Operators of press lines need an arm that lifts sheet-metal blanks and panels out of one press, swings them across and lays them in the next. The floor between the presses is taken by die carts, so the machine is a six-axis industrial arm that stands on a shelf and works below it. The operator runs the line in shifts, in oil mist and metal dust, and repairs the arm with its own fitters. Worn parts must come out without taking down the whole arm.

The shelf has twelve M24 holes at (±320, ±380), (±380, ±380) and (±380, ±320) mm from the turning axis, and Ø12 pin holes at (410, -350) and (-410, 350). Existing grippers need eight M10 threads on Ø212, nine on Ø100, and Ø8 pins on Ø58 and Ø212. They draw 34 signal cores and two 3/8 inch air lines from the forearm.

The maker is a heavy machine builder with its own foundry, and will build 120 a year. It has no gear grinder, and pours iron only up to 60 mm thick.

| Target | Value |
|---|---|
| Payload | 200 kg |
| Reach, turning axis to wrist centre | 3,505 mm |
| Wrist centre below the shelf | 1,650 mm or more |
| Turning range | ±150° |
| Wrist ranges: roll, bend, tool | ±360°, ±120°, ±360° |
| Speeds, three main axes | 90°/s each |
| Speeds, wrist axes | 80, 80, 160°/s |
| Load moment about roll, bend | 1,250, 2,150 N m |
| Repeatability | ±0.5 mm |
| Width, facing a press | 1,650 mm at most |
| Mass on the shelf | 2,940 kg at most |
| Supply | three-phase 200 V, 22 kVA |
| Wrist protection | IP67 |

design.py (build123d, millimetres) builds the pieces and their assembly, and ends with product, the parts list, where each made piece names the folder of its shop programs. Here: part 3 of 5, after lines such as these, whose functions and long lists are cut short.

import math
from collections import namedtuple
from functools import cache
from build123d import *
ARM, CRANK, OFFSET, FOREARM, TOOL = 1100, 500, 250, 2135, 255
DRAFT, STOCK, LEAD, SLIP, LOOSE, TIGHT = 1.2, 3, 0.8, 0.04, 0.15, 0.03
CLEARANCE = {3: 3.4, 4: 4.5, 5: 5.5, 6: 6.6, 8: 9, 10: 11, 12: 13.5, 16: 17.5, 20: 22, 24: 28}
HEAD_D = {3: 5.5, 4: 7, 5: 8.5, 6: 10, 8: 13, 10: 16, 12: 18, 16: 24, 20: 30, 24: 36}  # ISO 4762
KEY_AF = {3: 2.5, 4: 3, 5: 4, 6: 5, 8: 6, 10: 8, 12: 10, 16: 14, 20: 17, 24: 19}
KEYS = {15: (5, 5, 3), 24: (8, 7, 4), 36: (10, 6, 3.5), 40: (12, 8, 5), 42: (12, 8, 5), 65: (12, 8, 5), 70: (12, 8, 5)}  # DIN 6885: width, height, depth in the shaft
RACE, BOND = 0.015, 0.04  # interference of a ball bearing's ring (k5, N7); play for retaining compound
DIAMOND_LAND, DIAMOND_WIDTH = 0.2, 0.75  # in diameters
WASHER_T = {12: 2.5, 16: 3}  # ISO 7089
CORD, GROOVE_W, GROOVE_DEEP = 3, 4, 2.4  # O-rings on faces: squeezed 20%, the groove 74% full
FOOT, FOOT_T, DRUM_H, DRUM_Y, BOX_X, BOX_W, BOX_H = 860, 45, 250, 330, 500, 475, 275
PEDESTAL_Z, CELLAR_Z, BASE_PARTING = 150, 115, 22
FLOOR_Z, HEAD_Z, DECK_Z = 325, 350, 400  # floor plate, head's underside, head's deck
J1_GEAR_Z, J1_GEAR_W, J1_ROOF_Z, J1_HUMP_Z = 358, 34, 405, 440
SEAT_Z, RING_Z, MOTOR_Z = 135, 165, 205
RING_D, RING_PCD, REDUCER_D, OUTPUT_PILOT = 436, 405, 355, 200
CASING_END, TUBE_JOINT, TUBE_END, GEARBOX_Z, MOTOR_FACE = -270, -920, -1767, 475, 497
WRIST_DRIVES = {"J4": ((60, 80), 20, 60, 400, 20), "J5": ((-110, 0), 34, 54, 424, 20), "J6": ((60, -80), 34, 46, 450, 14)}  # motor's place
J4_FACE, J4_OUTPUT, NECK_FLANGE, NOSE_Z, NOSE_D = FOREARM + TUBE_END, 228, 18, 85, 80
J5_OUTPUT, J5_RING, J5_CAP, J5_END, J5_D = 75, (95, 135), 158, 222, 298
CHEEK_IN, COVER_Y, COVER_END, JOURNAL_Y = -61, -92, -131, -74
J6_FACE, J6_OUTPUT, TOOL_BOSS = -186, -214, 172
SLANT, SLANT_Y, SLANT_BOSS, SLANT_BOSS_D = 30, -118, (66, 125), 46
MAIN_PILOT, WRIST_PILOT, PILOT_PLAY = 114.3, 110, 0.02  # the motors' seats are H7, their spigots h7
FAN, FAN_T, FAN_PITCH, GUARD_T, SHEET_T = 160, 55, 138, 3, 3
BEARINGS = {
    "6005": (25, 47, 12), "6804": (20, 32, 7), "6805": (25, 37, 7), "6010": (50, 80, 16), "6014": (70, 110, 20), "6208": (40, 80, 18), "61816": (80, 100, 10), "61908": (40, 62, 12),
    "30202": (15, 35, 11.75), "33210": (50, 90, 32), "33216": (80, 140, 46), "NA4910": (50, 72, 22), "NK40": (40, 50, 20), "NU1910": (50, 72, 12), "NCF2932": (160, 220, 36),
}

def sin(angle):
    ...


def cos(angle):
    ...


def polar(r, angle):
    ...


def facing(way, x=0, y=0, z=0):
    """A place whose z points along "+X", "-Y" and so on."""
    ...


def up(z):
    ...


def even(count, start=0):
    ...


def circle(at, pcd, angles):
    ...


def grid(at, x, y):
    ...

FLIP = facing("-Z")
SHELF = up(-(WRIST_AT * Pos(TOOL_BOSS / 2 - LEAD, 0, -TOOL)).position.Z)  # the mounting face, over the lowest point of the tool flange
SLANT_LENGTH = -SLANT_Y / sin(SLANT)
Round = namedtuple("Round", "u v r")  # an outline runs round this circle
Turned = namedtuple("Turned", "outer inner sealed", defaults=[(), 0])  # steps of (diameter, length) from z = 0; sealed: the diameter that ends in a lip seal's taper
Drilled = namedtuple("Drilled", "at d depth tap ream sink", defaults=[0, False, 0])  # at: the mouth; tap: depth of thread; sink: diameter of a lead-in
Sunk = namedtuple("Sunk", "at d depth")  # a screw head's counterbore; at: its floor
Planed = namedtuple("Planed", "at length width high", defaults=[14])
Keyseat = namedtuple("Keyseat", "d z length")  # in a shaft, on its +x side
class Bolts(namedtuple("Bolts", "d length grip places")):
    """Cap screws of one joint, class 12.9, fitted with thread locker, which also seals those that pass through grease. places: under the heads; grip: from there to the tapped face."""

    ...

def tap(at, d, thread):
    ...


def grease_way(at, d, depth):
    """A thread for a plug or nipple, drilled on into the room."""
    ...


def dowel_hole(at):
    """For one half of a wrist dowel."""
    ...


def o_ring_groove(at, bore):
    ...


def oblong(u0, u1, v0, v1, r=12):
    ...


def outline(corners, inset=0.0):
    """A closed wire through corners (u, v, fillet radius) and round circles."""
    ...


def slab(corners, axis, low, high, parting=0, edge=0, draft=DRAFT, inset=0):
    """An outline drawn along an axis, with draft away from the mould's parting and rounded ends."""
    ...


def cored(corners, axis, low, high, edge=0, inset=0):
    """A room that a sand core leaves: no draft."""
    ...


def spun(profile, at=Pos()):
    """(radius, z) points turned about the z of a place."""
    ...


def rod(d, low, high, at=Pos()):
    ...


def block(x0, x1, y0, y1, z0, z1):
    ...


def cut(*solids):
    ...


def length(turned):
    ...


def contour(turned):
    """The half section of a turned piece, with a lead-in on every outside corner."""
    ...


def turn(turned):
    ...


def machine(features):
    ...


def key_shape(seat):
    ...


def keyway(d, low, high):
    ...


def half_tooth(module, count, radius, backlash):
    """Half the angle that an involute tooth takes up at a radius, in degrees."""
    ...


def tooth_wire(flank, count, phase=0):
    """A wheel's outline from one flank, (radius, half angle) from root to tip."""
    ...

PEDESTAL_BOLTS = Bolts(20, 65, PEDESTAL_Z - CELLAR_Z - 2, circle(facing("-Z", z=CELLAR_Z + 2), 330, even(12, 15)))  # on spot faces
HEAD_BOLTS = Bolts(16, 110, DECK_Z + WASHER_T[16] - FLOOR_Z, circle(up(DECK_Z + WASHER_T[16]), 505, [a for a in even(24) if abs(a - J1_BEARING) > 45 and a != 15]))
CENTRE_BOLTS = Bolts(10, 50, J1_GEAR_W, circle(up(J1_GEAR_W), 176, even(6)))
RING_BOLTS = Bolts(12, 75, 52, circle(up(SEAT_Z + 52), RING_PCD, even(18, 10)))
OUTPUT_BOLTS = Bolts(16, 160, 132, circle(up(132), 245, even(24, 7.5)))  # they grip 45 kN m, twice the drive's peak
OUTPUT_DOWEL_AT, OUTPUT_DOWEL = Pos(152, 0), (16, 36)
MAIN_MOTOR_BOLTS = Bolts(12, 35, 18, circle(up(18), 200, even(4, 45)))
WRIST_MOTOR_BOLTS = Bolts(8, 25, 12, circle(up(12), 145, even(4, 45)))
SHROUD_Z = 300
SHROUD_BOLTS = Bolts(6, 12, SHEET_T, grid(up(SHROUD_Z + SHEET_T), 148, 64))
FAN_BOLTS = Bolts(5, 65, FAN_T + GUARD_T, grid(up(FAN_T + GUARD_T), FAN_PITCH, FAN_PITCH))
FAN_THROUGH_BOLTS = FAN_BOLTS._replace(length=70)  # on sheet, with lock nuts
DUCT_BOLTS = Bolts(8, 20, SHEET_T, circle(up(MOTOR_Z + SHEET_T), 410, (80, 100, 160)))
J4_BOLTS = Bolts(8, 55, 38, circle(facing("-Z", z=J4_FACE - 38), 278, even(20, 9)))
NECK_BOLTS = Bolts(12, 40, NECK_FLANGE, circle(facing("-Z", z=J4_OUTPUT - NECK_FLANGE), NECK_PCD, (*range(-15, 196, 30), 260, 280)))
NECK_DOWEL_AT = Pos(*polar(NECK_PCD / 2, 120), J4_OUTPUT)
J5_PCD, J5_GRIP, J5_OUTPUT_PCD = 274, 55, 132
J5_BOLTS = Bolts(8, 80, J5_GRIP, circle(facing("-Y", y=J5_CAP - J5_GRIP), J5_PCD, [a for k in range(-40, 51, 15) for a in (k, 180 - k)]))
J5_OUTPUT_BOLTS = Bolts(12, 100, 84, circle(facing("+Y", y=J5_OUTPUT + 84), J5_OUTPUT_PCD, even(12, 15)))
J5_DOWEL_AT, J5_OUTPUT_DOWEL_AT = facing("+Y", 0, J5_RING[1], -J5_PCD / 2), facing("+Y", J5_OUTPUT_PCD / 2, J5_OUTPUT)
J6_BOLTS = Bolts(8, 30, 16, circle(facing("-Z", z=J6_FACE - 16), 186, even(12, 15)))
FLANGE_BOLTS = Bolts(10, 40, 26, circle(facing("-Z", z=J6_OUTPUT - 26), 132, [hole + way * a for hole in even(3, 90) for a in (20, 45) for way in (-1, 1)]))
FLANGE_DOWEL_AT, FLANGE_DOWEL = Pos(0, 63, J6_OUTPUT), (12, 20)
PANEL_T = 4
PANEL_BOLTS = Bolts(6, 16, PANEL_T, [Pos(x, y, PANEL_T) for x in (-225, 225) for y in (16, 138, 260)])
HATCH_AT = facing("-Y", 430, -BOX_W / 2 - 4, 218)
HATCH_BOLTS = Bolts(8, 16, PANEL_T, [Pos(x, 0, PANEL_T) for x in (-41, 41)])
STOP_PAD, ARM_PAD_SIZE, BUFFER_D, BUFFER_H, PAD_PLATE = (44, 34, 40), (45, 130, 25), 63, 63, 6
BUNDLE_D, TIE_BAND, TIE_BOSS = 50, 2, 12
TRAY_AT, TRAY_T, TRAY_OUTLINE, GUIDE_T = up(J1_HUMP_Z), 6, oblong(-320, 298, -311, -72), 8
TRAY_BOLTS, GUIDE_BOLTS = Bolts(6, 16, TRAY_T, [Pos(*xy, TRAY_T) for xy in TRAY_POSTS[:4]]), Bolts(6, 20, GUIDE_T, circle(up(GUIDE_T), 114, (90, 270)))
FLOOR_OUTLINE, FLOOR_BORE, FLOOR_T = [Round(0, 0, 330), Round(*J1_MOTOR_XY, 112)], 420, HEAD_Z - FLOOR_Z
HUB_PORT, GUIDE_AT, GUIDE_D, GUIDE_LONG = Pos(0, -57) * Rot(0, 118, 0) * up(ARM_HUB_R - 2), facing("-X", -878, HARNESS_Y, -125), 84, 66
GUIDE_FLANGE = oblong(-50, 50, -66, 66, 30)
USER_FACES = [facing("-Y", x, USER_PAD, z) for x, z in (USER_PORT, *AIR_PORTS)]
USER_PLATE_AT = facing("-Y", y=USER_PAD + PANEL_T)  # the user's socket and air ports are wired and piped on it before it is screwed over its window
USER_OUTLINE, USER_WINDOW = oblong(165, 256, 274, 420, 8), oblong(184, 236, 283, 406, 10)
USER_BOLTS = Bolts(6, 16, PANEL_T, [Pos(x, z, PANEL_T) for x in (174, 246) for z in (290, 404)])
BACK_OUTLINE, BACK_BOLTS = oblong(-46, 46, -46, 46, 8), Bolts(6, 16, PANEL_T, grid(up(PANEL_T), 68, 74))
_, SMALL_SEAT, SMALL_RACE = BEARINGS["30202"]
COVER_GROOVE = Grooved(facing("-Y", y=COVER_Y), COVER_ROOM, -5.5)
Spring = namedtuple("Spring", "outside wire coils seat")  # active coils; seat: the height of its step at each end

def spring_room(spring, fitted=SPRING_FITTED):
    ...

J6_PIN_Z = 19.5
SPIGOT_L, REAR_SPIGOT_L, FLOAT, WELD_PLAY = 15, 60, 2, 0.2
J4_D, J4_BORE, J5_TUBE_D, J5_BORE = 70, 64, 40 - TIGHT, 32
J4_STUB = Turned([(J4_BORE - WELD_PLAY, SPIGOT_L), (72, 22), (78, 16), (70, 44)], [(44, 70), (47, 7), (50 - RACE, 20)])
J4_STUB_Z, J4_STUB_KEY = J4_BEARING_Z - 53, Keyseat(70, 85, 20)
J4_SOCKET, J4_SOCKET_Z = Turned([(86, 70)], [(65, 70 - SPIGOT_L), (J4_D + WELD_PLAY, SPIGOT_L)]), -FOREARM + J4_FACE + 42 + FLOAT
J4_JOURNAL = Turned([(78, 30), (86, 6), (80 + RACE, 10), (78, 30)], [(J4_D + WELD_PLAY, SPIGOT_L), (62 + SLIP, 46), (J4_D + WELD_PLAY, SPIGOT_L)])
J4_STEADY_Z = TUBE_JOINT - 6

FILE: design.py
J4_JOURNAL_Z, STEADY_Z = J4_STEADY_Z - 36, J4_STEADY_Z - 4
J4_FRONT_TUBE_Z, J4_TUBE_Z = J4_SOCKET_Z + length(J4_SOCKET) - SPIGOT_L, J4_JOURNAL_Z + length(J4_JOURNAL) - SPIGOT_L
J4_FRONT_TUBE, J4_TUBE = (Turned([(J4_D, long)], [(J4_BORE, long)]) for long in (J4_JOURNAL_Z + SPIGOT_L - J4_FRONT_TUBE_Z, J4_STUB_Z + SPIGOT_L - J4_TUBE_Z))
J5_REAR_STUB = Turned([(J5_BORE - BOND, REAR_SPIGOT_L), (40 - 0.01, 70), (36 - 0.02, 20), (34, 1.85), (36 - 0.02, 2.15)], [(22, REAR_SPIGOT_L + 89), (26, 5)])  # groove for a DIN 471 ring
J5_REAR_Z, J5_REAR_KEY = WRIST_DRIVES["J5"][3] - REAR_SPIGOT_L - 70, Keyseat(36, REAR_SPIGOT_L + 80, 18)
J5_REAR_PINS = [facing("+X", 20, 0, 20), facing("-X", -20, 0, 40)]  # reamed through both once the stub is home; here each in its jig
J5_FRONT_STUB = Turned([(36, 32), (40, 12), (45, 59), (J5_BORE - SLIP, SPIGOT_L)], [(22, 116), (26, 2)])  # its seal's track is hardened; the recess clears the first steady's inner ring
J5_FRONT_Z, J5_FRONT_KEY = -FOREARM + NOSE_Z - 32, Keyseat(36, 16, 25)
J5_TUBE_Z = J5_FRONT_Z + length(J5_FRONT_STUB) - SPIGOT_L
J5_TUBE = Turned(*([(d, J5_REAR_Z + REAR_SPIGOT_L - J5_TUBE_Z)] for d in (J5_TUBE_D, J5_BORE)))
J5_REAR_WORK, J5_TUBE_WORK = ([Drilled(up(z) * at, 5, 12, ream=True) for at in J5_REAR_PINS] for z in (0, J5_REAR_Z - J5_TUBE_Z))
STEADY_COLLAR = Turned([(46, 10)], [(40 + BOND, 10)])
STEADY_SPACER = Turned(*([(d, 738.5)] for d in (31.75, 25.4)))  # three of them hold three bearings in the J5 tube, and lead the bar's nose from each to the next
# A spring under the rear stub keeps that stack seated with 60 N. It has 7 left before it is solid, for 2 of sawing and weld shrinkage and 1 of warmth.
STEADY_PITCH, STEADY_SPRING, STEADY_FREE = length(STEADY_SPACER) + BEARINGS["6804"][2], Spring(31, 2.5, 3.5, 0), 34
STEADY_SPRING_Z = J5_TUBE_Z + SPIGOT_L + 3 * STEADY_PITCH
STEADY_FITTED = J5_REAR_Z - STEADY_SPRING_Z
J6_BAR_Z, J6_BAR_D, J6_BAR_NOSE = -FOREARM + 17, 20 - 0.05, 3.5
J6_BAR_L = GEARBOX_Z + 16 - J6_BAR_Z
J6_BEARING_Z = GEARBOX_Z + FLOAT
J6_BAR_WORK = [Drilled(facing("+Y", 0, 10.5, z), 5, 25, ream=True) for z in (17, WRIST_DRIVES["J6"][3] + J6_PIN_Z - J6_BAR_Z)]
NOSE_COLLAR = 86  # shut in between the J4 reducer and the wrist body
NOSE = Turned([(NOSE_D - 2, 82), (NOSE_D - SLIP, J4_OUTPUT - NOSE_Z - 82), (NOSE_COLLAR - SLIP, 12)], [(62 + BOND, 12), (55, 9), (47, J4_OUTPUT - NOSE_Z - 9)])


def make_j4_stub():
    with BuildPart() as stub:
        turn(J4_STUB)
        machine([J4_STUB_KEY])
    return stub.part


def make_j4_socket():
    with BuildPart() as socket:
        turn(J4_SOCKET)
        cut(keyway(65, 0, length(J4_SOCKET)))
    return socket.part


def drawn_tube(tube):
    with BuildSketch() as ring:
        Circle(tube.outer[0][0] / 2)
        Circle(tube.inner[0][0] / 2, mode=Mode.SUBTRACT)
    extrude(ring.sketch, length(tube))


def make_j4_tube():
    with BuildPart() as tube:
        drawn_tube(J4_TUBE)
    return tube.part


def make_j4_front_tube():
    with BuildPart() as tube:
        drawn_tube(J4_FRONT_TUBE)
    return tube.part


def make_j4_journal():
    with BuildPart() as journal:
        turn(J4_JOURNAL)
    return journal.part


def make_j5_tube():
    with BuildPart() as tube:
        drawn_tube(J5_TUBE)
        machine(J5_TUBE_WORK)
    return tube.part


def make_steady_spacer():
    with BuildPart() as spacer:
        drawn_tube(STEADY_SPACER)
    return spacer.part


def make_steady_spring():
    with BuildPart() as spring:
        spring_room(STEADY_SPRING, STEADY_FITTED)
    return spring.part


def make_steady_collar():
    with BuildPart() as collar:
        turn(STEADY_COLLAR)
    return collar.part


def make_j5_rear_stub():
    with BuildPart() as stub:
        turn(J5_REAR_STUB)
        machine([J5_REAR_KEY, *J5_REAR_WORK])
    return stub.part


def make_j5_front_stub():
    with BuildPart() as stub:
        turn(J5_FRONT_STUB)
        machine([J5_FRONT_KEY])
    return stub.part


def make_j6_shaft():
    with BuildPart() as bar:
        Cylinder(J6_BAR_D / 2, J6_BAR_L, align=(Align.CENTER, Align.CENTER, Align.MIN))
        chamfer(bar.edges().filter_by(GeomType.CIRCLE), J6_BAR_NOSE)
        machine(J6_BAR_WORK)
    return bar.part


def make_bearing_nose():
    """Centres the wrist body on the J4 reducer, and carries the J5 shaft close behind its bevel."""
    with BuildPart() as nose:
        turn(NOSE)
    return nose.part


# Bevels of the wrist, bought as lapped sets since the shop has no bevel generator. Each stands on its apex
# Each is set by a shim behind its hub. One on each shaft is dowelled; the other is keyed, and bonded home on its shim once the contact pattern is right.
Bevel = namedtuple("Bevel", "module count cone face hub bore pin phase shim")  # hub: (diameter, from, to) rings; bore: (diameter, up to); pin: (diameter, height); shim: (bore, outside, height)
MESH_SHIM, J6_SHOULDER_Z = 0.5, -138.5
SIDE_BACK, LOWER_BACK, J6_BACK = JOURNAL_Y - SLANT_Y - MESH_SHIM, SLANT_LENGTH - SLANT_BOSS[1] - MESH_SHIM, SLANT_LENGTH * cos(SLANT) + J6_SHOULDER_Z
BEVELS = {
    "J5 bevel pinion": Bevel(3, 25, 45, 13, [(54, 41, 83), (47, 83, NOSE_Z - MESH_SHIM)], [(38, 44), (37 + BOND, 51), (33, 53), (36, 90)], None, 0, (36, 46, NOSE_Z - MESH_SHIM)),
    "J5 bevel wheel": Bevel(3, 25, 45, 13, [(46, 41, 69 - MESH_SHIM)], [(24, 90)], None, 0.5, (24, 30, 69 - MESH_SHIM)),
    "J6 bevel pinion": Bevel(2, 22, 45, 8, [(30, 24, 41), (28, 41, 44 - MESH_SHIM), (25 + RACE, 41, 51)], [(20, 90)], (5, 34), 0, (25, 28, 44 - MESH_SHIM)),
    "Cross bevel": Bevel(2, 22, 45, 8, [(26, 24, 35), (22, 35, 38 - MESH_SHIM)], [(15, 90)], None, 0.5, (15, 21, 38 - MESH_SHIM)),
    "Side bevel": Bevel(2, 22, 30, 10, [(21, 18, 32), (21, 39, SIDE_BACK)], [(15, 90)], (4, 23), 0, (15, 21, SIDE_BACK)),
    "Upper slant bevel": Bevel(2, 22, 30, 10, [(24, 39, 56), (21, 56, SLANT_BOSS[0] - MESH_SHIM)], [(15, 90)], (4, 49), 0.5, (15, 21, SLANT_BOSS[0] - MESH_SHIM)),
    "Lower slant bevel": Bevel(2, 24, SLANT / 2, 12, [(26, 90, 108), (22, 108, LOWER_BACK)], [(15, 120)], None, 0, (15, 21, LOWER_BACK)),
    "J6 input bevel": Bevel(2, 24, SLANT / 2, 12, [(26, J6_BACK + MESH_SHIM, 80)], [(15, 120)], None, 0.5, (15, 21, J6_BACK)),
}
# Both shafts run on pairs of taper rollers. The hardest worked takes 1.4 kN at J6's rated torque and 3.5 at its peak, and bears 14 at rest.
CROSS_SHAFT_Y, SLANT_SHAFT_Z = SLANT_Y + 18, 31
CROSS_SHAFT, SLANT_SHAFT = Turned([(15, -18 - CROSS_SHAFT_Y)]), Turned([(15, SLANT_LENGTH - 81 - SLANT_SHAFT_Z)])
CROSS_KEY, SLANT_KEY = Keyseat(15, length(CROSS_SHAFT) - 10, 14), Keyseat(15, length(SLANT_SHAFT) - 14, 14)
CROSS_SEAT = Keyseat(15, CROSS_KEY.z + 5, CROSS_KEY.length + 10)  # open at the end: the shaft goes in after its bevel and key
CROSS_SHAFT_WORK = [Drilled(facing("+Y", 0, 7.5, SLANT_Y + BEVELS["Side bevel"].pin[1] - CROSS_SHAFT_Y), 4, 19, ream=True)]
SLANT_SHAFT_WORK = [Drilled(facing("+Y", 0, 7.5, BEVELS["Upper slant bevel"].pin[1] - SLANT_SHAFT_Z), 4, 19, ream=True)]
SLANT_SPACER = Turned(*([(d, SLANT_BOSS[1] - SLANT_BOSS[0] - 2 * SMALL_RACE)] for d in (SMALL_SEAT - BOND, 30)))
SLANT_SPACER_WORK = [Drilled(facing("+X", SMALL_SEAT / 2, 0, length(SLANT_SPACER) / 2), 4, 5, ream=True)]


def make_cross_shaft():
    with BuildPart() as shaft:
        turn(CROSS_SHAFT)
        machine([CROSS_SEAT, *CROSS_SHAFT_WORK])
    return shaft.part


def make_slanted_shaft():
    with BuildPart() as shaft:
        turn(SLANT_SHAFT)
        machine([SLANT_KEY, *SLANT_SHAFT_WORK])
    return shaft.part


def make_slant_spacer():
    with BuildPart() as spacer:
        turn(SLANT_SPACER)
        machine(SLANT_SPACER_WORK)
    return spacer.part

def make_bevel(name):
    m, count, cone, face, hub, bore, pin, phase, _ = BEVELS[name]
    reach = m * count / 2 / sin(cone)
    back = lambda h, k=1: (k * (reach * sin(cone) + h * m * cos(cone)), k * (reach * cos(cone) - h * m * sin(cone)))
    toe, virtual = 1 - face / reach, count / cos(cone)
    flank = [(back(h)[0] / back(h)[1], half_tooth(m, virtual, m * (virtual / 2 + h), 0.1 * m) * m * (virtual / 2 + h) / back(h)[0]) for h in (-1.25, -0.6, 0, 0.6, 1.1)]
    with BuildPart() as gear:
        with BuildSketch(Plane.XZ) as blank:
            Polygon((0, back(-1.8, toe)[1]), back(-1.8, toe), back(1, toe), back(1), back(-1.8), (0, back(-1.8)[1]), align=None)
        revolve(blank.sketch, Axis.Z)
        add(Solid.make_loft([up(z) * tooth_wire([(r * z, a) for r, a in flank], count, phase * 360 / count) for z in (back(2, toe)[1], back(-2.5)[1])], ruled=True), mode=Mode.INTERSECT)
        add([rod(*ring) for ring in hub])
        cut(*(rod(d, low, high) for (d, high), low in zip(bore, [0, *(step[1] for step in bore)])))
        (_, low), (d, high) = [(0, 0), *bore][-2:]
        cut(*([rod(pin[0], -20, 20, facing("+Y", z=pin[1]))] if pin else [rod(d + BOND, low, high), keyway(d, low, high)]))
    return gear.part


FLANGE_T, FLANGE_FLATS = TOOL + J6_OUTPUT, 214
TOOL_FLANGE = Turned([(TOOL_BOSS, 15), (190, 4), (238, FLANGE_T - 19)], [(40, 22), (30, FLANGE_T - 27), (100, 5)])
ZERO_NOTCH = Drilled(Pos(-FLANGE_FLATS / 2 - 1, 0, FLANGE_T), 8, FLANGE_T - 16)  # what the flat leaves of it
TOOL_FLANGE_WORK = [
    *(Planed(facing(way) * up(FLANGE_FLATS / 2) * Pos(side * 30, 0), 40, 130) for way, side in (("+X", -1), ("-X", 1))),
    *(tap(at, 10, 25) for at in circle(FLIP * up(-19), 212, [a * way + half for a in (22, 79) for way in (-1, 1) for half in (0, 180)])),
    *(tap(at, 10, 15) for at in circle(FLIP, 126, even(3, 90)) + circle(FLIP, 100, [a for a in even(12) if a % 120 != 90])), *(tap(at, 8, 15) for at in circle(FLIP, 58, even(6, 30))),
    *(Drilled(at, 8, 8, ream=True) for at in circle(FLIP, 58, (0, 180)) + circle(FLIP * up(-19), 212, (30, 210))), Drilled(up(TOOL) * FLANGE_DOWEL_AT, FLANGE_DOWEL[0], 13, ream=True),
    *FLANGE_BOLTS.on(up(TOOL)).clear(sunk=FLANGE_T - FLANGE_BOLTS.grip), ZERO_NOTCH,
]


def make_tool_flange():
    with BuildPart() as flange:
        turn(TOOL_FLANGE)
        machine(TOOL_FLANGE_WORK)
    return flange.part


# ================================================================ Sheet metal
Flange = namedtuple("Flange", "way at low high leg")  # folded down from a panel's edge: its outward direction and distance, its span along that edge, its depth
BEND_R = 4
SHROUD_HALF = 103
DUCT_FRONT, DUCT_TOP, DUCT_DEPTH = 268, 268, 198


def fold(way, at, low, high, leg):
    """A flange along the panel's edge at that distance, bent square from the panel that lies on z = 0."""
    t, r = SHEET_T, BEND_R
    with BuildSketch(Plane.XZ.offset(-low)) as side:
        with Locations((at - r - t, -r)):
            Circle(r + t)
            Circle(r, mode=Mode.SUBTRACT)
            Rectangle(r + t, r + t, align=Align.MIN, mode=Mode.INTERSECT)
        with Locations((at - t, t - leg)):
            Rectangle(t, leg - r - t, align=Align.MIN)
    extrude(Rot(0, 0, way) * side.sketch, high - low, dir=(*polar(1, way + 90), 0))


def fan_holes(at):
    return [Drilled(place, CLEARANCE[FAN_BOLTS.d], SHEET_T) for place in grid(at, FAN_PITCH, FAN_PITCH)]


# The shroud's panel carries the fan; x runs along the motor from the fan's middle, and the end flange lies on the motor's back.
SHROUD_END, SHROUD_TAIL, SHROUD_LEG, BEND = 133, -142, 200, BEND_R + SHEET_T
SHROUD_SIDE = 156  # short enough to clear the press brake's ram
SHROUD_PANEL = [(SHROUD_TAIL, -SHROUD_HALF + BEND), (SHROUD_END - BEND - 4, -SHROUD_HALF + BEND), (SHROUD_END - BEND - 4, -92), (SHROUD_END - BEND, -92)]
SHROUD_PANEL += [(x, -y) for x, y in reversed(SHROUD_PANEL)]
SHROUD_FLANGES = [Flange(0, SHROUD_END, -92, 92, SHROUD_LEG), Flange(90, SHROUD_HALF, BEND + 4 - SHROUD_END, -SHROUD_TAIL, SHROUD_SIDE), Flange(270, SHROUD_HALF, SHROUD_TAIL, SHROUD_END - BEND - 4, SHROUD_SIDE)]
SHROUD_AT = facing("-X", -SHROUD_HALF + SHEET_T, 0, SHROUD_Z + SHEET_T - SHROUD_END)  # on the motor
SHROUD_FAN = up(SHEET_T)
SHROUD_CUTS = [Drilled(SHROUD_FAN, 150, SHEET_T), Drilled(SHROUD_AT.inverse() * up(SHROUD_Z + SHEET_T), 136, SHEET_T), *SHROUD_BOLTS.on(SHROUD_AT.inverse()).clear(), *fan_holes(SHROUD_FAN)]


def pierce(holes):
    cut(*(rod(hole.d, -SHEET_T - 2, 1, hole.at) for hole in holes))


def make_shroud():
    with BuildPart() as shroud:
        with BuildSketch() as panel:
            Polygon(*SHROUD_PANEL, align=None)
        extrude(panel.sketch, SHEET_T)
        for flange in SHROUD_FLANGES:
            fold(*flange)
        pierce(SHROUD_CUTS)
    return shroud.part


# The duct's panel is an L round the head's corner, with two tabs onto the ring plate.
DUCT_AT = up(MOTOR_Z)
DUCT_PANEL = [
    (-DUCT_FRONT + BEND, 42), (-178, 42), (-178, 88), (-205, 100), (-222, 118), (-222, 236), (-212, 246), (-48, 246), (-48, 188), (52, 188), (68, 200), (68, DUCT_TOP - BEND),
    (-DUCT_FRONT + BEND + 4, DUCT_TOP - BEND), (-DUCT_FRONT + BEND + 4, DUCT_TOP - BEND - 4), (-DUCT_FRONT + BEND, DUCT_TOP - BEND - 4),
]
DUCT_FLANGES = [Flange(90, DUCT_TOP, -68, DUCT_FRONT - BEND - 4, DUCT_DEPTH), Flange(180, DUCT_FRONT, BEND + 4 - DUCT_TOP, -42, DUCT_DEPTH)]
DUCT_FAN = facing("-X", -DUCT_FRONT, 132, -100)
DUCT_CUTS = [Drilled(DUCT_FAN, 150, SHEET_T), Drilled(facing("+Y", -172, DUCT_TOP, -58), 70, SHEET_T), *DUCT_BOLTS.on(DUCT_AT.inverse()).clear(), *fan_holes(DUCT_FAN)]


def make_duct():
    with BuildPart() as duct:
        with BuildSketch() as panel:
            Polygon(*DUCT_PANEL, align=None)
        extrude(panel.sketch, SHEET_T, dir=(0, 0, 1))
        for flange in DUCT_FLANGES:
            fold(*flange)
        pierce(DUCT_CUTS)
    return duct.part


# Connector plate: three rectangular connectors, a round one for the fans, the user's round one, two air ports and a plugged spare
PANEL_OUTLINE, HATCH_OUTLINE = oblong(-BOX_W / 2, BOX_W / 2, 4, BOX_H - 2, 8), oblong(-54, 54, -28, 28, 6)
HAN_SOCKETS, HAN_WINDOW = [Pos(x, 100, PANEL_T) for x in (-44, 52, 148)], (36, 113)  # cut-out and screws for size 24B
ROUND_SOCKETS, AIR_SOCKETS = [Pos(-36, 208, PANEL_T), Pos(120, 216, PANEL_T)], [Pos(x, 208, PANEL_T) for x in (-90, -138, -186)]
HAN_BOLTS, SOCKET_BOLTS = Bolts(4, 10, 5, grid(up(5), 32, 130)), Bolts(4, 8, 3, grid(up(3), 36, 36))
BOARD_AT, BOARD, BOARD_T, BOARD_PITCH, STANDOFF_L = Pos(-150, 100, -10) * FLIP, (80, 100), 1.6, (70, 90), 10
BOARD_POSTS = grid(BOARD_AT, *BOARD_PITCH)
# The encoders' backup cell comes out on the hatch, on a slack lead from the board
CELL_AT, CELL, CELL_HOLDER, CELL_Z, CELL_SOCKET = HATCH_AT * FLIP, (14.5, 50.5), (57, 17, 14), 9, Pos(-20, 39.5)  # size AA
FAN_GROMMETS = [Pos(x, 172, PANEL_T) for x in (-198, 198)]
PANEL_CUTS = [*PANEL_BOLTS.clear(), *(Drilled(at, 32, PANEL_T) for at in ROUND_SOCKETS), *(Drilled(at, 12, PANEL_T) for at in FAN_GROMMETS), *(Drilled(at, 16.5, PANEL_T) for at in AIR_SOCKETS)]
PANEL_WORK = [
    *(hole for at in HAN_SOCKETS for hole in HAN_BOLTS.on(at).tapped(PANEL_T)), *(hole for at in ROUND_SOCKETS for hole in SOCKET_BOLTS.on(at).tapped(PANEL_T)),
    *(tap(at * up(-STANDOFF_L - PANEL_T) * FLIP, 3, PANEL_T + 2) for at in BOARD_POSTS),
]


def make_connector_plate():
    with BuildPart() as plate:
        extrude(Face(outline(PANEL_OUTLINE)), PANEL_T, dir=(0, 0, 1))
        with BuildSketch() as windows:
            with Locations(*(tuple(at.position)[:2] for at in HAN_SOCKETS)):
                RectangleRounded(*HAN_WINDOW, 3)
        extrude(windows.sketch, PANEL_T, mode=Mode.SUBTRACT)
        pierce(PANEL_CUTS)
        machine(PANEL_WORK)
    return plate.part


def make_hatch():
    with BuildPart() as hatch:
        extrude(Face(outline(HATCH_OUTLINE)), PANEL_T, dir=(0, 0, 1))
        pierce(HATCH_BOLTS.clear())
    return hatch.part


USER_CUTS = [*USER_BOLTS.clear(), *(Drilled(USER_PLATE_AT.inverse() * at, d, PANEL_T) for at, d in zip(USER_FACES, (25.5, 16.5, 16.5)))]


def make_user_plate():
    with BuildPart() as plate:
        extrude(Face(outline(USER_OUTLINE)), PANEL_T, dir=(0, 0, 1))
        pierce(USER_CUTS)
    return plate.part


def make_cable_cover():
    with BuildPart() as cover:
        extrude(Face(outline(BACK_OUTLINE)), PANEL_T, dir=(0, 0, 1))
        pierce(BACK_BOLTS.clear())
    return cover.part


def make_harness_tray():
    with BuildPart() as tray:
        extrude(Face(outline(TRAY_OUTLINE)), TRAY_T, dir=(0, 0, 1))
        machine(TRAY_BOLTS.clear())
    return tray.part


def make_harness_guide():
    """Both mouths are rounded, so that the sleeve slides through without meeting an edge."""
    throat, mouth_r = BUNDLE_D / 2 + 7, 8
    with BuildPart() as guide:
        extrude(Face(outline(GUIDE_FLANGE)), GUIDE_T, dir=(0, 0, 1))
        add(rod(GUIDE_D, -GUIDE_LONG, 0))
        cut(rod(2 * throat, -GUIDE_LONG, GUIDE_T))
        inner, outer = guide.edges().filter_by(GeomType.CIRCLE).filter_by(lambda edge: abs(edge.radius - throat) < 0.01).sort_by(Axis.Z)
        fillet(inner, mouth_r)
        fillet(outer, 2 * mouth_r)
        machine(GUIDE_BOLTS.clear())
    return guide.part


def make_encoder_board():
    """Shares out the encoders' 5 V, fuses and smooths it, shows that it is there, and passes on the cell's 3.6 V, which keeps their turn counts"""
    with BuildPart() as board:
        with BuildSketch() as shape:
            Rectangle(*BOARD)
            with GridLocations(*BOARD_PITCH, 2, 2):
                Circle(1.6, mode=Mode.SUBTRACT)
        extrude(shape.sketch, BOARD_T)
    return board.part


# ================================================================ Bought units; their insides
Motor = namedtuple("Motor", "square flange shaft shaft_l back end cap bolts socket")
MAIN_MOTOR = Motor(180, 18, 42, 79, SHROUD_Z, 322, 112, MAIN_MOTOR_BOLTS, 36)
LONG_MOTOR, SHORT_MOTOR = (Motor(130, 12, 24, 55, end - 38, end, 88, WRIST_MOTOR_BOLTS, 28) for end in (732 - MOTOR_FACE, 193))


def brake_z(motor):
    return motor.back - motor.square * 0.36


def power_socket(motor):
    return facing("+X", motor.square / 2 + 8, 0, brake_z(motor) - motor.socket)


def signal_socket(motor):
    return facing("+X", motor.cap / 2 + 4, 0, motor.back + (motor.end - motor.back + 6) / 2)


def motor_body(motor, low, high):
    """The frame's section: square, with its corners hollowed for the flange screws."""
    with BuildSketch(Plane.XY.offset(low)) as section:
        RectangleRounded(motor.square - 4, motor.square - 4, 8)
        with Locations(*(tuple(place.position)[:2] for place in motor.bolts.places)):
            Circle(motor.square * 0.1, mode=Mode.SUBTRACT)
        Circle(motor.square * 0.56, mode=Mode.INTERSECT)
    extrude(section.sketch, high - low)


def make_motor_stator(motor):
    with BuildPart() as stator:
        with BuildSketch() as flange:
            RectangleRounded(motor.square, motor.square, 10)
        extrude(flange.sketch, motor.flange)
        motor_body(motor, motor.flange, brake_z(motor))
        if motor is LONG_MOTOR:
            add(cored(oblong(-30, 30, -88, 84, 8), "Z", 36, brake_z(motor)))
        add([rod((MAIN_PILOT if motor is MAIN_MOTOR else WRIST_PILOT) - PILOT_PLAY, -3, 0), rod(motor.socket + 8, -20, 0, power_socket(motor)), rod(motor.socket, 0, 12, power_socket(motor))])
        cut(rod(motor.shaft + 6.1, -4, motor.back), rod(motor.square * 0.55 + 2, 30, brake_z(motor) - 18), *(rod(CLEARANCE[motor.bolts.d], -motor.flange, 0, at) for at in motor.bolts.places))
    return stator.part


def make_motor_rotor(motor):
    journal, disc = motor.shaft + 6, brake_z(motor) + 16
    with BuildPart() as rotor:
        turn(Turned([(motor.shaft - SLIP, motor.shaft_l - 6), (journal, 36.2), (motor.square * 0.55, brake_z(motor) - 48.4), (journal, 34.2), (motor.square * 0.62, 6), (16, motor.back - disc + 2), (motor.cap - 30, 2)]))
        add(key_shape(Keyseat(motor.shaft, motor.shaft_l / 2 - 3, motor.shaft_l - 14)))
    return rotor.part


def make_motor_brake(motor):
    with BuildPart() as brake:
        if motor is MAIN_MOTOR:
            motor_body(motor, brake_z(motor), motor.back)
            machine(SHROUD_BOLTS.tapped())
        else:
            add(slab([Round(0, 0, motor.square * 0.45)], "Z", brake_z(motor), motor.back, edge=8))
        if motor is LONG_MOTOR:
            add(cored(oblong(-30, 30, -92, 86, 8), "Z", brake_z(motor), motor.back - 3, 4))  # terminal boxes
        cut(rod(motor.shaft + 8, 0, brake_z(motor) + 16), rod(motor.square * 0.62 + 4, brake_z(motor) + 15.7, brake_z(motor) + 22.3), rod(18, 0, motor.back))
    return brake.part


def make_motor_encoder(motor):
    with BuildPart() as encoder:
        add(slab([Round(0, 0, motor.cap / 2)], "Z", motor.back, motor.end - 2, edge=6, draft=4))
        add([cored(oblong(-16, 16, -24, 24, 4), "Z", motor.end - 6, motor.end), rod(16, -14, 0, signal_socket(motor)), rod(12, 0, 6, signal_socket(motor))])
        cut(rod(motor.cap - 26, motor.back, motor.back + 12))
    return encoder.part


def plug_exit(d):
    """Where the lead leaves an elbow plug, from its socket."""
    return facing("+X", d * 1.7, 0, d * 1.25)


def make_elbow_plug(d, socket_h):
    with BuildPart() as plug:
        add([rod(d + 8, 0, socket_h + 6), rod(d + 1, 0, d * 1.25), Pos(0, 0, d * 1.25) * Solid.make_sphere(d / 2 + 1.5), rod(d, -d * 1.7, 0, plug_exit(d)), rod(d + 5, -d * 0.45, -1, plug_exit(d))])
        cut(rod(d, 0, socket_h))
    return plug.part


# Cycloidal reducers: case, output and input, each as steps from the height given; the work is the holes that their bolts use
Unit = namedtuple("Unit", "z turned work")
J5_UNIT = facing("+Y", y=J5_OUTPUT)
J1_INLET = facing("-X", -210, 0, PEDESTAL_Z + 8)  # at the bath's lowest point, behind the base's front window: new grease drives the old up through the reducer to the outlet
J4_GREASE = [facing(way, z=310) * up(127) for way in ("-X", "+X")]  # fill and vent
REDUCERS = {
    "J1 reducer case": Unit(PEDESTAL_Z + 26, Turned([(456, 79), (545, 70), (FLOOR_BORE - SLIP, 10)], [(380.1, 143), (392, 8.4), (202, 7.6)]), HEAD_BOLTS.tapped()),
    "J1 reducer output": Unit(PEDESTAL_Z - 5, Turned([(200 - SLIP, 5), (420, 25.8), (380, 143.4), (390, 8)], [(138, 20), (188, 10.4), (176.1, 151.8)]), [*PEDESTAL_BOLTS.tapped(), grease_way(J1_INLET, 10, 143)]),
    "J1 reducer input": Unit(PEDESTAL_Z + 15.2, Turned([(186, 10), (176, 152.2), (200, 30.6), (150 - SLIP, 8)], [(138, 200.8)]), CENTRE_BOLTS.on(up(J1_GEAR_Z)).tapped()),
    "Shoulder reducer case": Unit(22, Turned([(REDUCER_D - SLIP, SEAT_Z - 22), (RING_D, RING_Z - SEAT_Z), (330 - SLIP, 6)], [(290.1, 118), (304, 31)]), [Drilled(at * up(RING_Z - SEAT_Z - 52), 13.5, 34) for at in RING_BOLTS.places]),
    "Shoulder reducer output": Unit(-8, Turned([(OUTPUT_PILOT - SLIP, 8), (346, 21.8), (290, 118.4), (300, 10)], [(0, 18), (50, 8.4), (40.1, 91.6), (66, 40.2)]), [
        *OUTPUT_BOLTS.clear(sunk=18.2), Drilled(OUTPUT_DOWEL_AT * FLIP, OUTPUT_DOWEL[0], 19),
    ]),
    "Shoulder reducer input": Unit(10.2, Turned([(48, 8), (40, 92), (64, 88.7)], [(0, 112), (42, 76.7)]), []),
    "J4 reducer case": Unit(290, Turned([(255, J4_FACE - 328), (300, 38), (230 - SLIP, 30)], [(190.1, 94), (202, 14)]), [*J4_BOLTS.clear(), *(grease_way(at, 10, 33) for at in J4_GREASE)]),
    "J4 reducer output": Unit(J4_OUTPUT, Turned([(238, 30), (246, 31.8), (190, 94.4), (200, 10)], [(NOSE_COLLAR, 12), (48, 20), (74, 8.4), (65.1, 125.8)]), [*NECK_BOLTS.tapped(), dowel_hole(NECK_DOWEL_AT * FLIP)]),
    "J4 reducer input": Unit(J4_OUTPUT + 32.2, Turned([(72, 8), (65 - SLIP, 126.2), (78, 15.6), (65 - SLIP, 45)], [(48, 194.8)]), []),
    "J5 reducer case": Unit(17, Turned([(245 - SLIP, J5_RING[1] - J5_OUTPUT - 17), (J5_D, J5_CAP - J5_RING[1]), (235 - SLIP, 20)], [(170.1, 72), (182, 8.4), (42, 5.6)]), [
        *(Drilled(J5_UNIT.inverse() * at * up(J5_CAP - J5_GRIP - J5_RING[1]), 9, 27) for at in J5_BOLTS.places), *(Sunk(J5_UNIT.inverse() * at, 20, 20) for at in J5_OUTPUT_BOLTS.places),
        dowel_hole(J5_UNIT.inverse() * J5_DOWEL_AT * FLIP),
    ]),
    "J5 reducer output": Unit(-5, Turned([(90 - SLIP, 5), (208, 16.8), (170, 72.4), (180, 8)], [(30.1, 102.2)]), [
        *J5_OUTPUT_BOLTS.on(J5_UNIT.inverse()).clear(sunk=13.2), dowel_hole(J5_UNIT.inverse() * J5_OUTPUT_DOWEL_AT * FLIP),
    ]),
    "J5 reducer input": Unit(-43, Turned([(24, 37), (30, 103.4), (40, 5)]), []),
    "J6 reducer case": Unit(J6_OUTPUT + 2, Turned([(224, J6_FACE - J6_OUTPUT - 2), (165 - SLIP, 32)], [(152, 24), (120.1, 34)]), J6_BOLTS.clear(sunk=10)),
    "J6 reducer output": Unit(J6_OUTPUT - 4, Turned([(100 - SLIP, 4), (150, 25.8), (120, 34.4), (126, 2)], [(0, 47), (28, 5.4), (20.1, 13.8)]), [*FLANGE_BOLTS.tapped(), Drilled(FLANGE_DOWEL_AT * FLIP, FLANGE_DOWEL[0], 12)]),
    "J6 reducer input": Unit(J6_SHOULDER_Z - 32.3, Turned([(26, 5), (20, 27.3), (15, 26)]), []),
}
UNIT_KEYS = {"J4 reducer input": Keyseat(65, J4_FACE + 65, 32), "J5 reducer input": Keyseat(24, -23, 28), "J6 reducer input": Keyseat(15, J6_SHOULDER_Z + 12, 14)}

# O-rings in the reducers' faces: bore, and the face that each lies in
FACE_SEALS = {
    "J1 reducer output": [(250, up(PEDESTAL_Z) * FLIP)], "J1 reducer case": [(440, up(FLOOR_Z))],
    "Shoulder reducer case": [(340, up(RING_Z))], "J4 reducer case": [(250, up(J4_FACE))], "J4 reducer output": [(100, up(J4_OUTPUT) * FLIP)], "J5 reducer output": [(160, FLIP)],
    "J5 reducer case": [(250, up(J5_RING[1] - J5_OUTPUT) * FLIP), (250, up(J5_CAP - J5_OUTPUT))], "J6 reducer case": [(167, up(J6_FACE))],
}


def make_reducer(name):
    unit = REDUCERS[name]
    with BuildPart() as piece:
        add(spun(contour(unit.turned), up(unit.z)))
        machine(unit.work)
        for bore, face in FACE_SEALS.get(name, ()):
            machine([o_ring_groove(face, bore)])
        if name in UNIT_KEYS:
            machine([UNIT_KEYS[name]])
        if name == "Shoulder reducer input":
            cut(keyway(42, 124, MOTOR_Z))
    return piece.part


def make_bearing_ring(size, outer):
    bore, outside, width = BEARINGS[size]
    race, ridge = bore / 2 + 0.16 * (outside - bore) + 0.05 * outer, 0.12 * (outside - bore)
    low, high = 0.3 * width - 0.05 * outer, 0.7 * width + 0.05 * outer
    seat, edge = (outside / 2, outside / 2 - 0.5) if outer else (bore / 2, bore / 2 + 0.5)
    with BuildPart() as ring:
        add(spun([(seat, 0.5), (edge, 0), (race, 0), (race, low), (race + ridge, low), (race + ridge, high), (race, high), (race, width), (edge, width), (seat, width - 0.5)]))
    return ring.part


def make_o_ring(bore, cord):
    with BuildPart() as ring:
        Torus((bore + cord) / 2, cord / 2)
    return ring.part


def make_cover_seal():
    """An O-ring, as it lies in the groove under the side cover."""
    path = outline(COVER_GROOVE.corners, COVER_GROOVE.inset)
    with BuildPart() as ring:
        with BuildSketch(Plane(path @ 0, z_dir=path % 0)) as cord:
            Circle(CORD / 2)
        sweep(cord.sketch, path)
    return ring.part


def make_circlip():
    with BuildPart() as clip:
        with BuildSketch() as ring:
            with Locations((0.8, 0)):
                Circle(20.2)
            Circle(17, mode=Mode.SUBTRACT)
            Rectangle(30, 4, align=(Align.MAX, Align.CENTER), mode=Mode.SUBTRACT)
        extrude(ring.sketch, 1.75)
    return clip.part


def make_lock_nut():
    with BuildPart() as nut:
        with BuildSketch() as flats:
            RegularPolygon(4, 6, major_radius=False)
        extrude(flats.sketch, 4.7)
        add(rod(7.5, 4.7, 6.2))
        cut(rod(5, 0, 6.2))
    return nut.part


def make_thin_nut(d, across_flats, high):
    with BuildPart() as nut:
        with BuildSketch() as flats:
            RegularPolygon(across_flats / 2, 6, major_radius=False)
            Circle(d / 2, mode=Mode.SUBTRACT)
        extrude(flats.sketch, high)
    return nut.part


def make_lip_seal(bore, outside, width):
    """Its back lies on z = 0; cup and lip open toward +z."""
    r, rim, t = bore / 2, outside / 2, min(1.5, 0.15 * (outside - bore), 0.3 * width)
    with BuildPart() as seal:
        add(spun([(rim + 0.1, 0), (rim + 0.1, width), (rim - t, width), (rim - t, t), (r + 1.6 * t, t), (r + 1.3 * t, width - t), (r - SLIP, width - 1.5 * t), (r + 0.7 * t, 0)]))
    return seal.part


def make_needle_bearing(bore, outside, width):
    """The ring with its needles, which run on the shaft itself."""
    with BuildPart() as ring:
        turn(Turned([(outside, width)], [(bore + 0.03, width)]))
    return ring.part


BUSH_FLANGE = 4


def make_bush(bore, outside, width):
    with BuildPart() as bush:
        turn(Turned([(outside + 10, BUSH_FLANGE), (outside + 2 * TIGHT, width - BUSH_FLANGE)], [(bore + 0.06, width)]))
    return bush.part


def make_screw(d, long):
    with BuildPart() as screw:
        add(spun([(0, -long), (d / 2 - 0.6, -long), (d / 2, 0.6 - long), (d / 2, 0), (HEAD_D[d] / 2, 0), (HEAD_D[d] / 2, 0.9 * d), (0.45 * HEAD_D[d], d), (0, d)]))
        with BuildSketch(Plane.XY.offset(d)) as socket:
            RegularPolygon(KEY_AF[d] / 2, 6, major_radius=False)
        extrude(socket.sketch, -0.55 * d, mode=Mode.SUBTRACT)
    return screw.part


def make_set_screw(d, long):
    """Also the studs, and the flush grease plugs."""
    with BuildPart() as screw:
        add(spun([(0, -long), (d / 2 - 0.6, -long), (d / 2, 0.6 - long), (d / 2, 0), (0, 0)]))
        with BuildSketch() as socket:
            RegularPolygon(d / 4, 6, major_radius=False)
        extrude(socket.sketch, -0.5 * d, mode=Mode.SUBTRACT)
    return screw.part


def make_pin(d, long, over=0.01):
    """over: by so much it is larger than its reamed hole."""
    with BuildPart() as pin:
        turn(Turned([(d + over, long)]))
    return pin.part


def make_diamond_dowel(d, long, over=0.01):
    """One half is pressed in. The other is relieved to two lands, which bear along y and leave 0.1 either way along x."""
    land, wide = DIAMOND_LAND * d, DIAMOND_WIDTH * d
    with BuildPart() as dowel:
        turn(Turned([(d + over, long / 2), (d - SLIP, long / 2)]))
        with BuildSketch(Plane.XY.offset(long / 2)) as relief:
            Circle(d)
            Polygon(*((way * x / 2, way * y / 2) for way in (1, -1) for x, y in ((land, -d), (wide, 0), (land, d))), align=None, mode=Mode.SUBTRACT)
        extrude(relief.sketch, long / 2, mode=Mode.SUBTRACT)
    return dowel.part


def make_washer(bore, outside, thick):
    with BuildPart() as washer:
        turn(Turned([(outside, thick)], [(bore, thick)]))
    return washer.part


def make_key(d, long):
    with BuildPart() as key:
        add(Pos(KEYS[d][2] - d / 2, 0, 0) * key_shape(Keyseat(d, 0, long)))
    return key.part


def make_buffer(d, high, stud, stud_l):
    with BuildPart() as buffer:
        add([slab([Round(0, 0, d / 2)], "Z", 0, high, edge=2), rod(stud, -stud_l, 0)])
    return buffer.part


def make_pad(size, bolts):
    long, wide, high = size
    with BuildPart() as pad:
        add(cored(oblong(-long / 2, long / 2, -wide / 2, wide / 2, 3), "Z", 0, high))
        machine(bolts.clear(sunk=high - PAD_PLATE))
    return pad.part


def make_nipple():
    with BuildPart() as nipple:
        with BuildSketch() as flats:
            RegularPolygon(3.5, 6, major_radius=False)
        extrude(flats.sketch, 3)
        add(spun([(1, -5.5), (3, -5.5), (3, 3), (2.2, 4.5), (2.2, 5.5), (3.25, 7.5), (2.2, 10), (1, 10)]))
    return nipple.part


def make_tie(corners, top, side):
    """A band round a bundle's outline, with its mount standing out along x from top."""
    mount = facing("+X", top, side)
    with BuildPart() as tie:
        add([cored(corners, "Z", -6, 6, inset=-TIE_BAND), rod(18, 0.5, TIE_BAND + TIE_BOSS, mount)])
        cut(cored(corners, "Z", -10, 10), rod(10, TIE_BAND, 20, mount))
    return tie.part


def make_cable_lug():
    with BuildPart() as lug:
        add([rod(16, 0, 1.5), block(0, 18, -4, 4, 0, 1.5), rod(7, 12, 26, facing("+X", z=3.5))])
        cut(rod(8.4, 0, 2))
    return lug.part


def make_port_grommet():
    with BuildPart() as grommet:
        add(spun([(37, 3), (39.5, 3), (40.3, -1), (40.3, -18), (39.5, -20), (37, -20)]))
    return grommet.part


def make_vent_cap():
    with BuildPart() as cap:
        add(spun([(2, 0), (34, 0), (34, 2), (30.3, 2), (30.3, 13), (27, 13), (27, 3), (2, 3)]))
    return cap.part


def make_fan():
    blade = Pos(50, 0, 26) * Rot(35, 0, 0) * block(-24, 20, -22, 22, -1, 1)
    with BuildPart() as fan:
        for z in (0, FAN_T - 6):
            add(cored(oblong(-FAN / 2, FAN / 2, -FAN / 2, FAN / 2, 10), "Z", z, z + 6))
        add(rod(FAN - 2, 0, FAN_T))
        cut(rod(FAN - 8, 0, FAN_T), *(rod(5.5, -70, 0, at) for at in FAN_BOLTS.places))
        add([rod(60, 4, FAN_T - 2), *(Rot(0, 0, a) * block(25, FAN / 2 - 2, -3, 3, 1, 6) for a in even(4, 45)), *(Rot(0, 0, a) * blade for a in even(5))])
    return fan.part


def make_fan_guard():
    with BuildPart() as guard:
        add([Pos(0, 0, GUARD_T + 0.3) * Solid.make_torus(r, 1.2) for r in range(22, 80, 9)] + [rod(30, 1, GUARD_T + 1)])
        add([Rot(0, 0, a) * block(0, FAN_PITCH / 2 / sin(45) - 4, -1.5, 1.5, 0, GUARD_T) for a in even(4, 45)] + [rod(12, 0, GUARD_T, at) for at in grid(Pos(), FAN_PITCH, FAN_PITCH)])
        cut(*(rod(5.5, -5, 5, at) for at in grid(Pos(), FAN_PITCH, FAN_PITCH)))
    return guard.part


def make_han_socket():
    with BuildPart() as socket:
        add([cored(oblong(-23, 23, -70, 70, 5), "Z", 0, 5), cored(oblong(-21.5, 21.5, -60, 60, 4), "Z", 0, 29), cored(oblong(-17, 17, -55.5, 55.5, 3), "Z", -24, 0)])
        add([block(way * 21 - 2, way * 21 + 2, -47, 47, 12, 36) for way in (-1, 1)])  # the latch
        cut(cored(oblong(-17, 17, -55, 55, 2), "Z", 16, 40), *(rod(4.5, -6, 0, at) for at in HAN_BOLTS.places))
    return socket.part


def make_round_socket():
    with BuildPart() as socket:
        add([cored(oblong(-23, 23, -23, 23, 4), "Z", 0, 3), rod(31, -20, 3), rod(38, 3, 24)])
        cut(*(rod(4.5, -4, 0, at) for at in SOCKET_BOLTS.places))
    return socket.part


def make_user_socket():
    with BuildPart() as socket:
        add([rod(25, -22, 0), slab([Round(0, 0, 20)], "Z", 0, 20, edge=3)])
    return socket.part


def make_air_port():
    with BuildPart() as port:
        with BuildSketch() as flats:
            RegularPolygon(11, 6, major_radius=False)
        extrude(flats.sketch, 12)
        add(rod(16, -16, 0))
        cut(rod(9, -16, 4), rod(9, 8, 12))
    return port.part


def make_standoff():
    with BuildPart() as standoff:
        with BuildSketch() as flats:
            RegularPolygon(2.75, 6, major_radius=False)
        extrude(flats.sketch, -STANDOFF_L)
        add(rod(3, -STANDOFF_L - PANEL_T, -STANDOFF_L))
        cut(rod(3, -7, 0))
    return standoff.part


def make_grommet():
    with BuildPart() as grommet:
        add(spun([(3, 2), (8, 2), (8, 0), (6, 0), (6, -PANEL_T), (7, -PANEL_T), (6.5, -PANEL_T - 2), (3, -PANEL_T - 2)]))
    return grommet.part


def make_cell():
    with BuildPart() as cell:
        add(rod(CELL[0], -CELL[1] / 2, CELL[1] / 2, facing("+X", z=CELL_Z)))
    return cell.part


def make_cell_holder():
    with BuildPart() as holder:
        Box(*CELL_HOLDER, align=(Align.CENTER, Align.CENTER, Align.MIN))
        cut(rod(CELL[0], -CELL[1] / 2, CELL[1] / 2, facing("+X", z=CELL_Z)), block(-CELL[1] / 2, CELL[1] / 2, 0.4 - CELL[0] / 2, CELL[0] / 2 - 0.4, CELL_Z, 20))  # its lips spring over the cell
    return holder.part


def make_inline_plug():
    with BuildPart() as plug:
        turn(Turned([(12, 8), (20, 16), (17, 6), (20, 14), (12, 8)], [(6, 52)]))
    return plug.part


# ================================================================ Fitting: where each copy goes, on which body, and in what order
PLACES, BODIES, JOINS = {}, {"base": []}, []


def fit(piece, body, *places):
    """Books copies of a piece on a body, and gives their names."""
    booked = PLACES.setdefault(piece, [])
    names = [f"{piece}-{len(booked) + k + 1}" for k in range(len(places))]
    booked += places
    BODIES.setdefault(body, []).extend(names)
    return names


def copies(piece, shape):
    return [SHELF * place * shape for place in PLACES[piece]]


def local(at):
    return [round(v, 4) for v in at.position]


def point(at, x=0, y=0, z=0):
    return local(SHELF * at * Pos(x, y, z))


def vector(at, x=0, y=0, z=1):
    return [round(v, 6) for v in (at * Pos(x, y, z)).position - at.position]


def put(names, at=None, travel=0, path=None):
    """A step of the order: in along the z of a place, or along a path in that place's axes."""
    if path:
        return {"put": names, "path": [vector(at, *move) for move in path]}
    return {"put": names, "from": vector(at), "travel": travel} if at else {"put": names}


def group(name, steps, at, travel=0, path=None):
    return [{"group": name, "steps": steps}, put(["@" + name], at, travel, path)]


def joined(names, other, how="press"):
    JOINS.extend([name, other, how] for name in names)
    return names


def screw_in(bolts, at, body, path=None):
    """path: their way, if they are brought in under an overhang."""
    places = bolts.on(at).places
    return put(fit(f"Screw M{bolts.d}x{bolts.length}", body, *places), at if path else places[0], bolts.length + 2, path)


def bearing(size, at, inner, outer):
    """inner, outer: each ring's body, and, if it is fixed to its seat, that copy and the join. The others are slip fits between shoulders, or float."""
    names = []
    for ring, (body, *seat) in (("inner", inner), ("outer", outer)):
        name = fit(f"Bearing {size} {ring} ring", body, at)
        names += joined(name, *seat) if seat else name
    return names


def key_in(seat, at, body):
    return put(fit(f"Key {KEYS[seat.d][0]}x{KEYS[seat.d][1]}x{seat.length}", body, at * Pos(seat.d / 2 - KEYS[seat.d][2], 0, seat.z)), at * facing("+X"), 12)


def pin_in(d, long, at, body, host, kind="Dowel"):
    """A pin with its middle on a place. A dowel that isn't shut in is pressed in wet with retaining compound."""
    return put(joined(fit(f"{kind} {d}x{long}", body, at * up(-long / 2)), host), at, long + 2)


def diamond_in(d, long, at, centre, body, host):
    """A diamond dowel, pressed in with its lands square to the line from the joint's centre."""
    x, y, _ = (at.inverse() * centre).position
    return pin_in(d, long, at * spin(math.degrees(math.atan2(y, x))), body, host, "Diamond dowel")


def dowels_in(d, long, at, places, body, host):
    """For a joint without a pilot: a round dowel, and a diamond one."""
    first, second = (at * place for place in places)
    return [pin_in(d, long, first, body, host), diamond_in(d, long, second, first, body, host)]


def o_ring(bore, at, body):
    return put(fit(f"O-ring {bore}x{CORD}", body, at * up(CORD / 2 - GROOVE_DEEP)), at, 120)


def seal_in(size, at, body, host, way, travel):
    """at: its back, with z toward the grease. way: where it comes from."""
    return put(joined(fit(f"Seal {size}", body, at), host), way, travel)


def grommet_in(at, body, host):
    return put(joined(fit("Port grommet", body, at), host), at, 25)


def washers(bolts, at, body):
    """Under each screw's head, and captive on it."""
    return fit(f"Washer M{bolts.d}", body, *(place * up(-WASHER_T[bolts.d]) for place in bolts.on(at).places))

def plugs_in(size, body, *places):
    """Grease plugs; a nipple takes the place of one to fill, with another out as the vent."""
    return [put(fit(f"Grease plug M{size}", body, at), at, 14) for at in places]


def pad_on(piece, bolts, at, body):
    return [put(fit(piece, body, at), at, 30), put(fit(f"Screw M8x{bolts.length}", body, *bolts.on(at).places), at, bolts.length + 36)]


def stud_in(long, at, body):
    """at: its outer end. Studs and set screws go in with thread-locking compound."""
    return put(fit(f"Stud M10x{long}", body, at), at, long + 2)


def spin(angle):
    return Rot(0, 0, angle)


def meshed(line, driver_teeth, driver_angle, teeth):
    """The angle at which a wheel's teeth fall into its driver's; line: the way from driver to wheel."""
    return line + 180 + (line - driver_angle) * driver_teeth / teeth + 180 / teeth


def motor(kind, size, at, body, rotor, angle=0):
    parts = [name for part in ("stator", "brake", "encoder") for name in fit(f"{kind} {part}", body, at)]
    return parts + fit(f"{kind} rotor", rotor, at * spin(angle) * up(-size.shaft_l))


def plug_in(size, at, body, angles):
    """Both plugs of a motor, turned so that their leads leave at those angles."""
    power, signal = at * power_socket(size) * spin(angles[0]), at * signal_socket(size) * spin(angles[1])
    return [put(fit("Main power plug" if size is MAIN_MOTOR else "Wrist power plug", body, power), power, 16), put(fit("Encoder plug", body, signal), signal, 10)]


def fan_on(at, body, bolts=FAN_BOLTS):
    return [put(fit("Fan", body, at), at, 20), put(fit("Fan guard", body, at * up(FAN_T)), at, 20), screw_in(bolts, at, body)]


def fan_on_sheet(at):
    nuts = [place * up(-SHEET_T) * FLIP for place in grid(at, FAN_PITCH, FAN_PITCH)]
    return [*fan_on(at, "head", FAN_THROUGH_BOLTS), put(fit("Lock nut M5", "head", *nuts), nuts[0], 12)]


def main_motor(axis, angle=0):
    at, plugs = MAIN_MOTORS[axis]
    shroud = [put(fit("Shroud", "head", at * SHROUD_AT)), *fan_on_sheet(at * SHROUD_AT * SHROUD_FAN)]
    return [
        put(motor("Main motor", MAIN_MOTOR, at, "head", f"{axis} rotor", angle), at, 100), screw_in(MAIN_MOTOR_BOLTS, at, "head"),
        *group(f"{axis} shroud", shroud, at, 330), screw_in(SHROUD_BOLTS, at, "head"), *plug_in(MAIN_MOTOR, at, "head", (plugs, plugs)),
    ]


def reducer(kind, *parts):
    """Its case, output and input, each as (body, place), and then the O-rings in their faces."""
    names = [f"{kind} reducer {part}" for part in ("case", "output", "input")]
    steps = [put([copy for name, (body, at) in zip(names, parts) for copy in fit(name, body, at)])]
    for name, (body, at) in zip(names, parts):
        steps += [o_ring(bore, at * face, body) for bore, face in FACE_SEALS.get(name, ())]
    return steps


def screw_in_sideways(bolts, at, body, ways):
    """Screws with something behind their heads: in from the side, then home along their holes."""
    places = bolts.on(at).places
    return [put(fit(f"Screw M{bolts.d}x{bolts.length}", body, place), at, path=[vector(own, z=bolts.length + 2), way]) for own, place, way in zip(bolts.places, places, ways)]
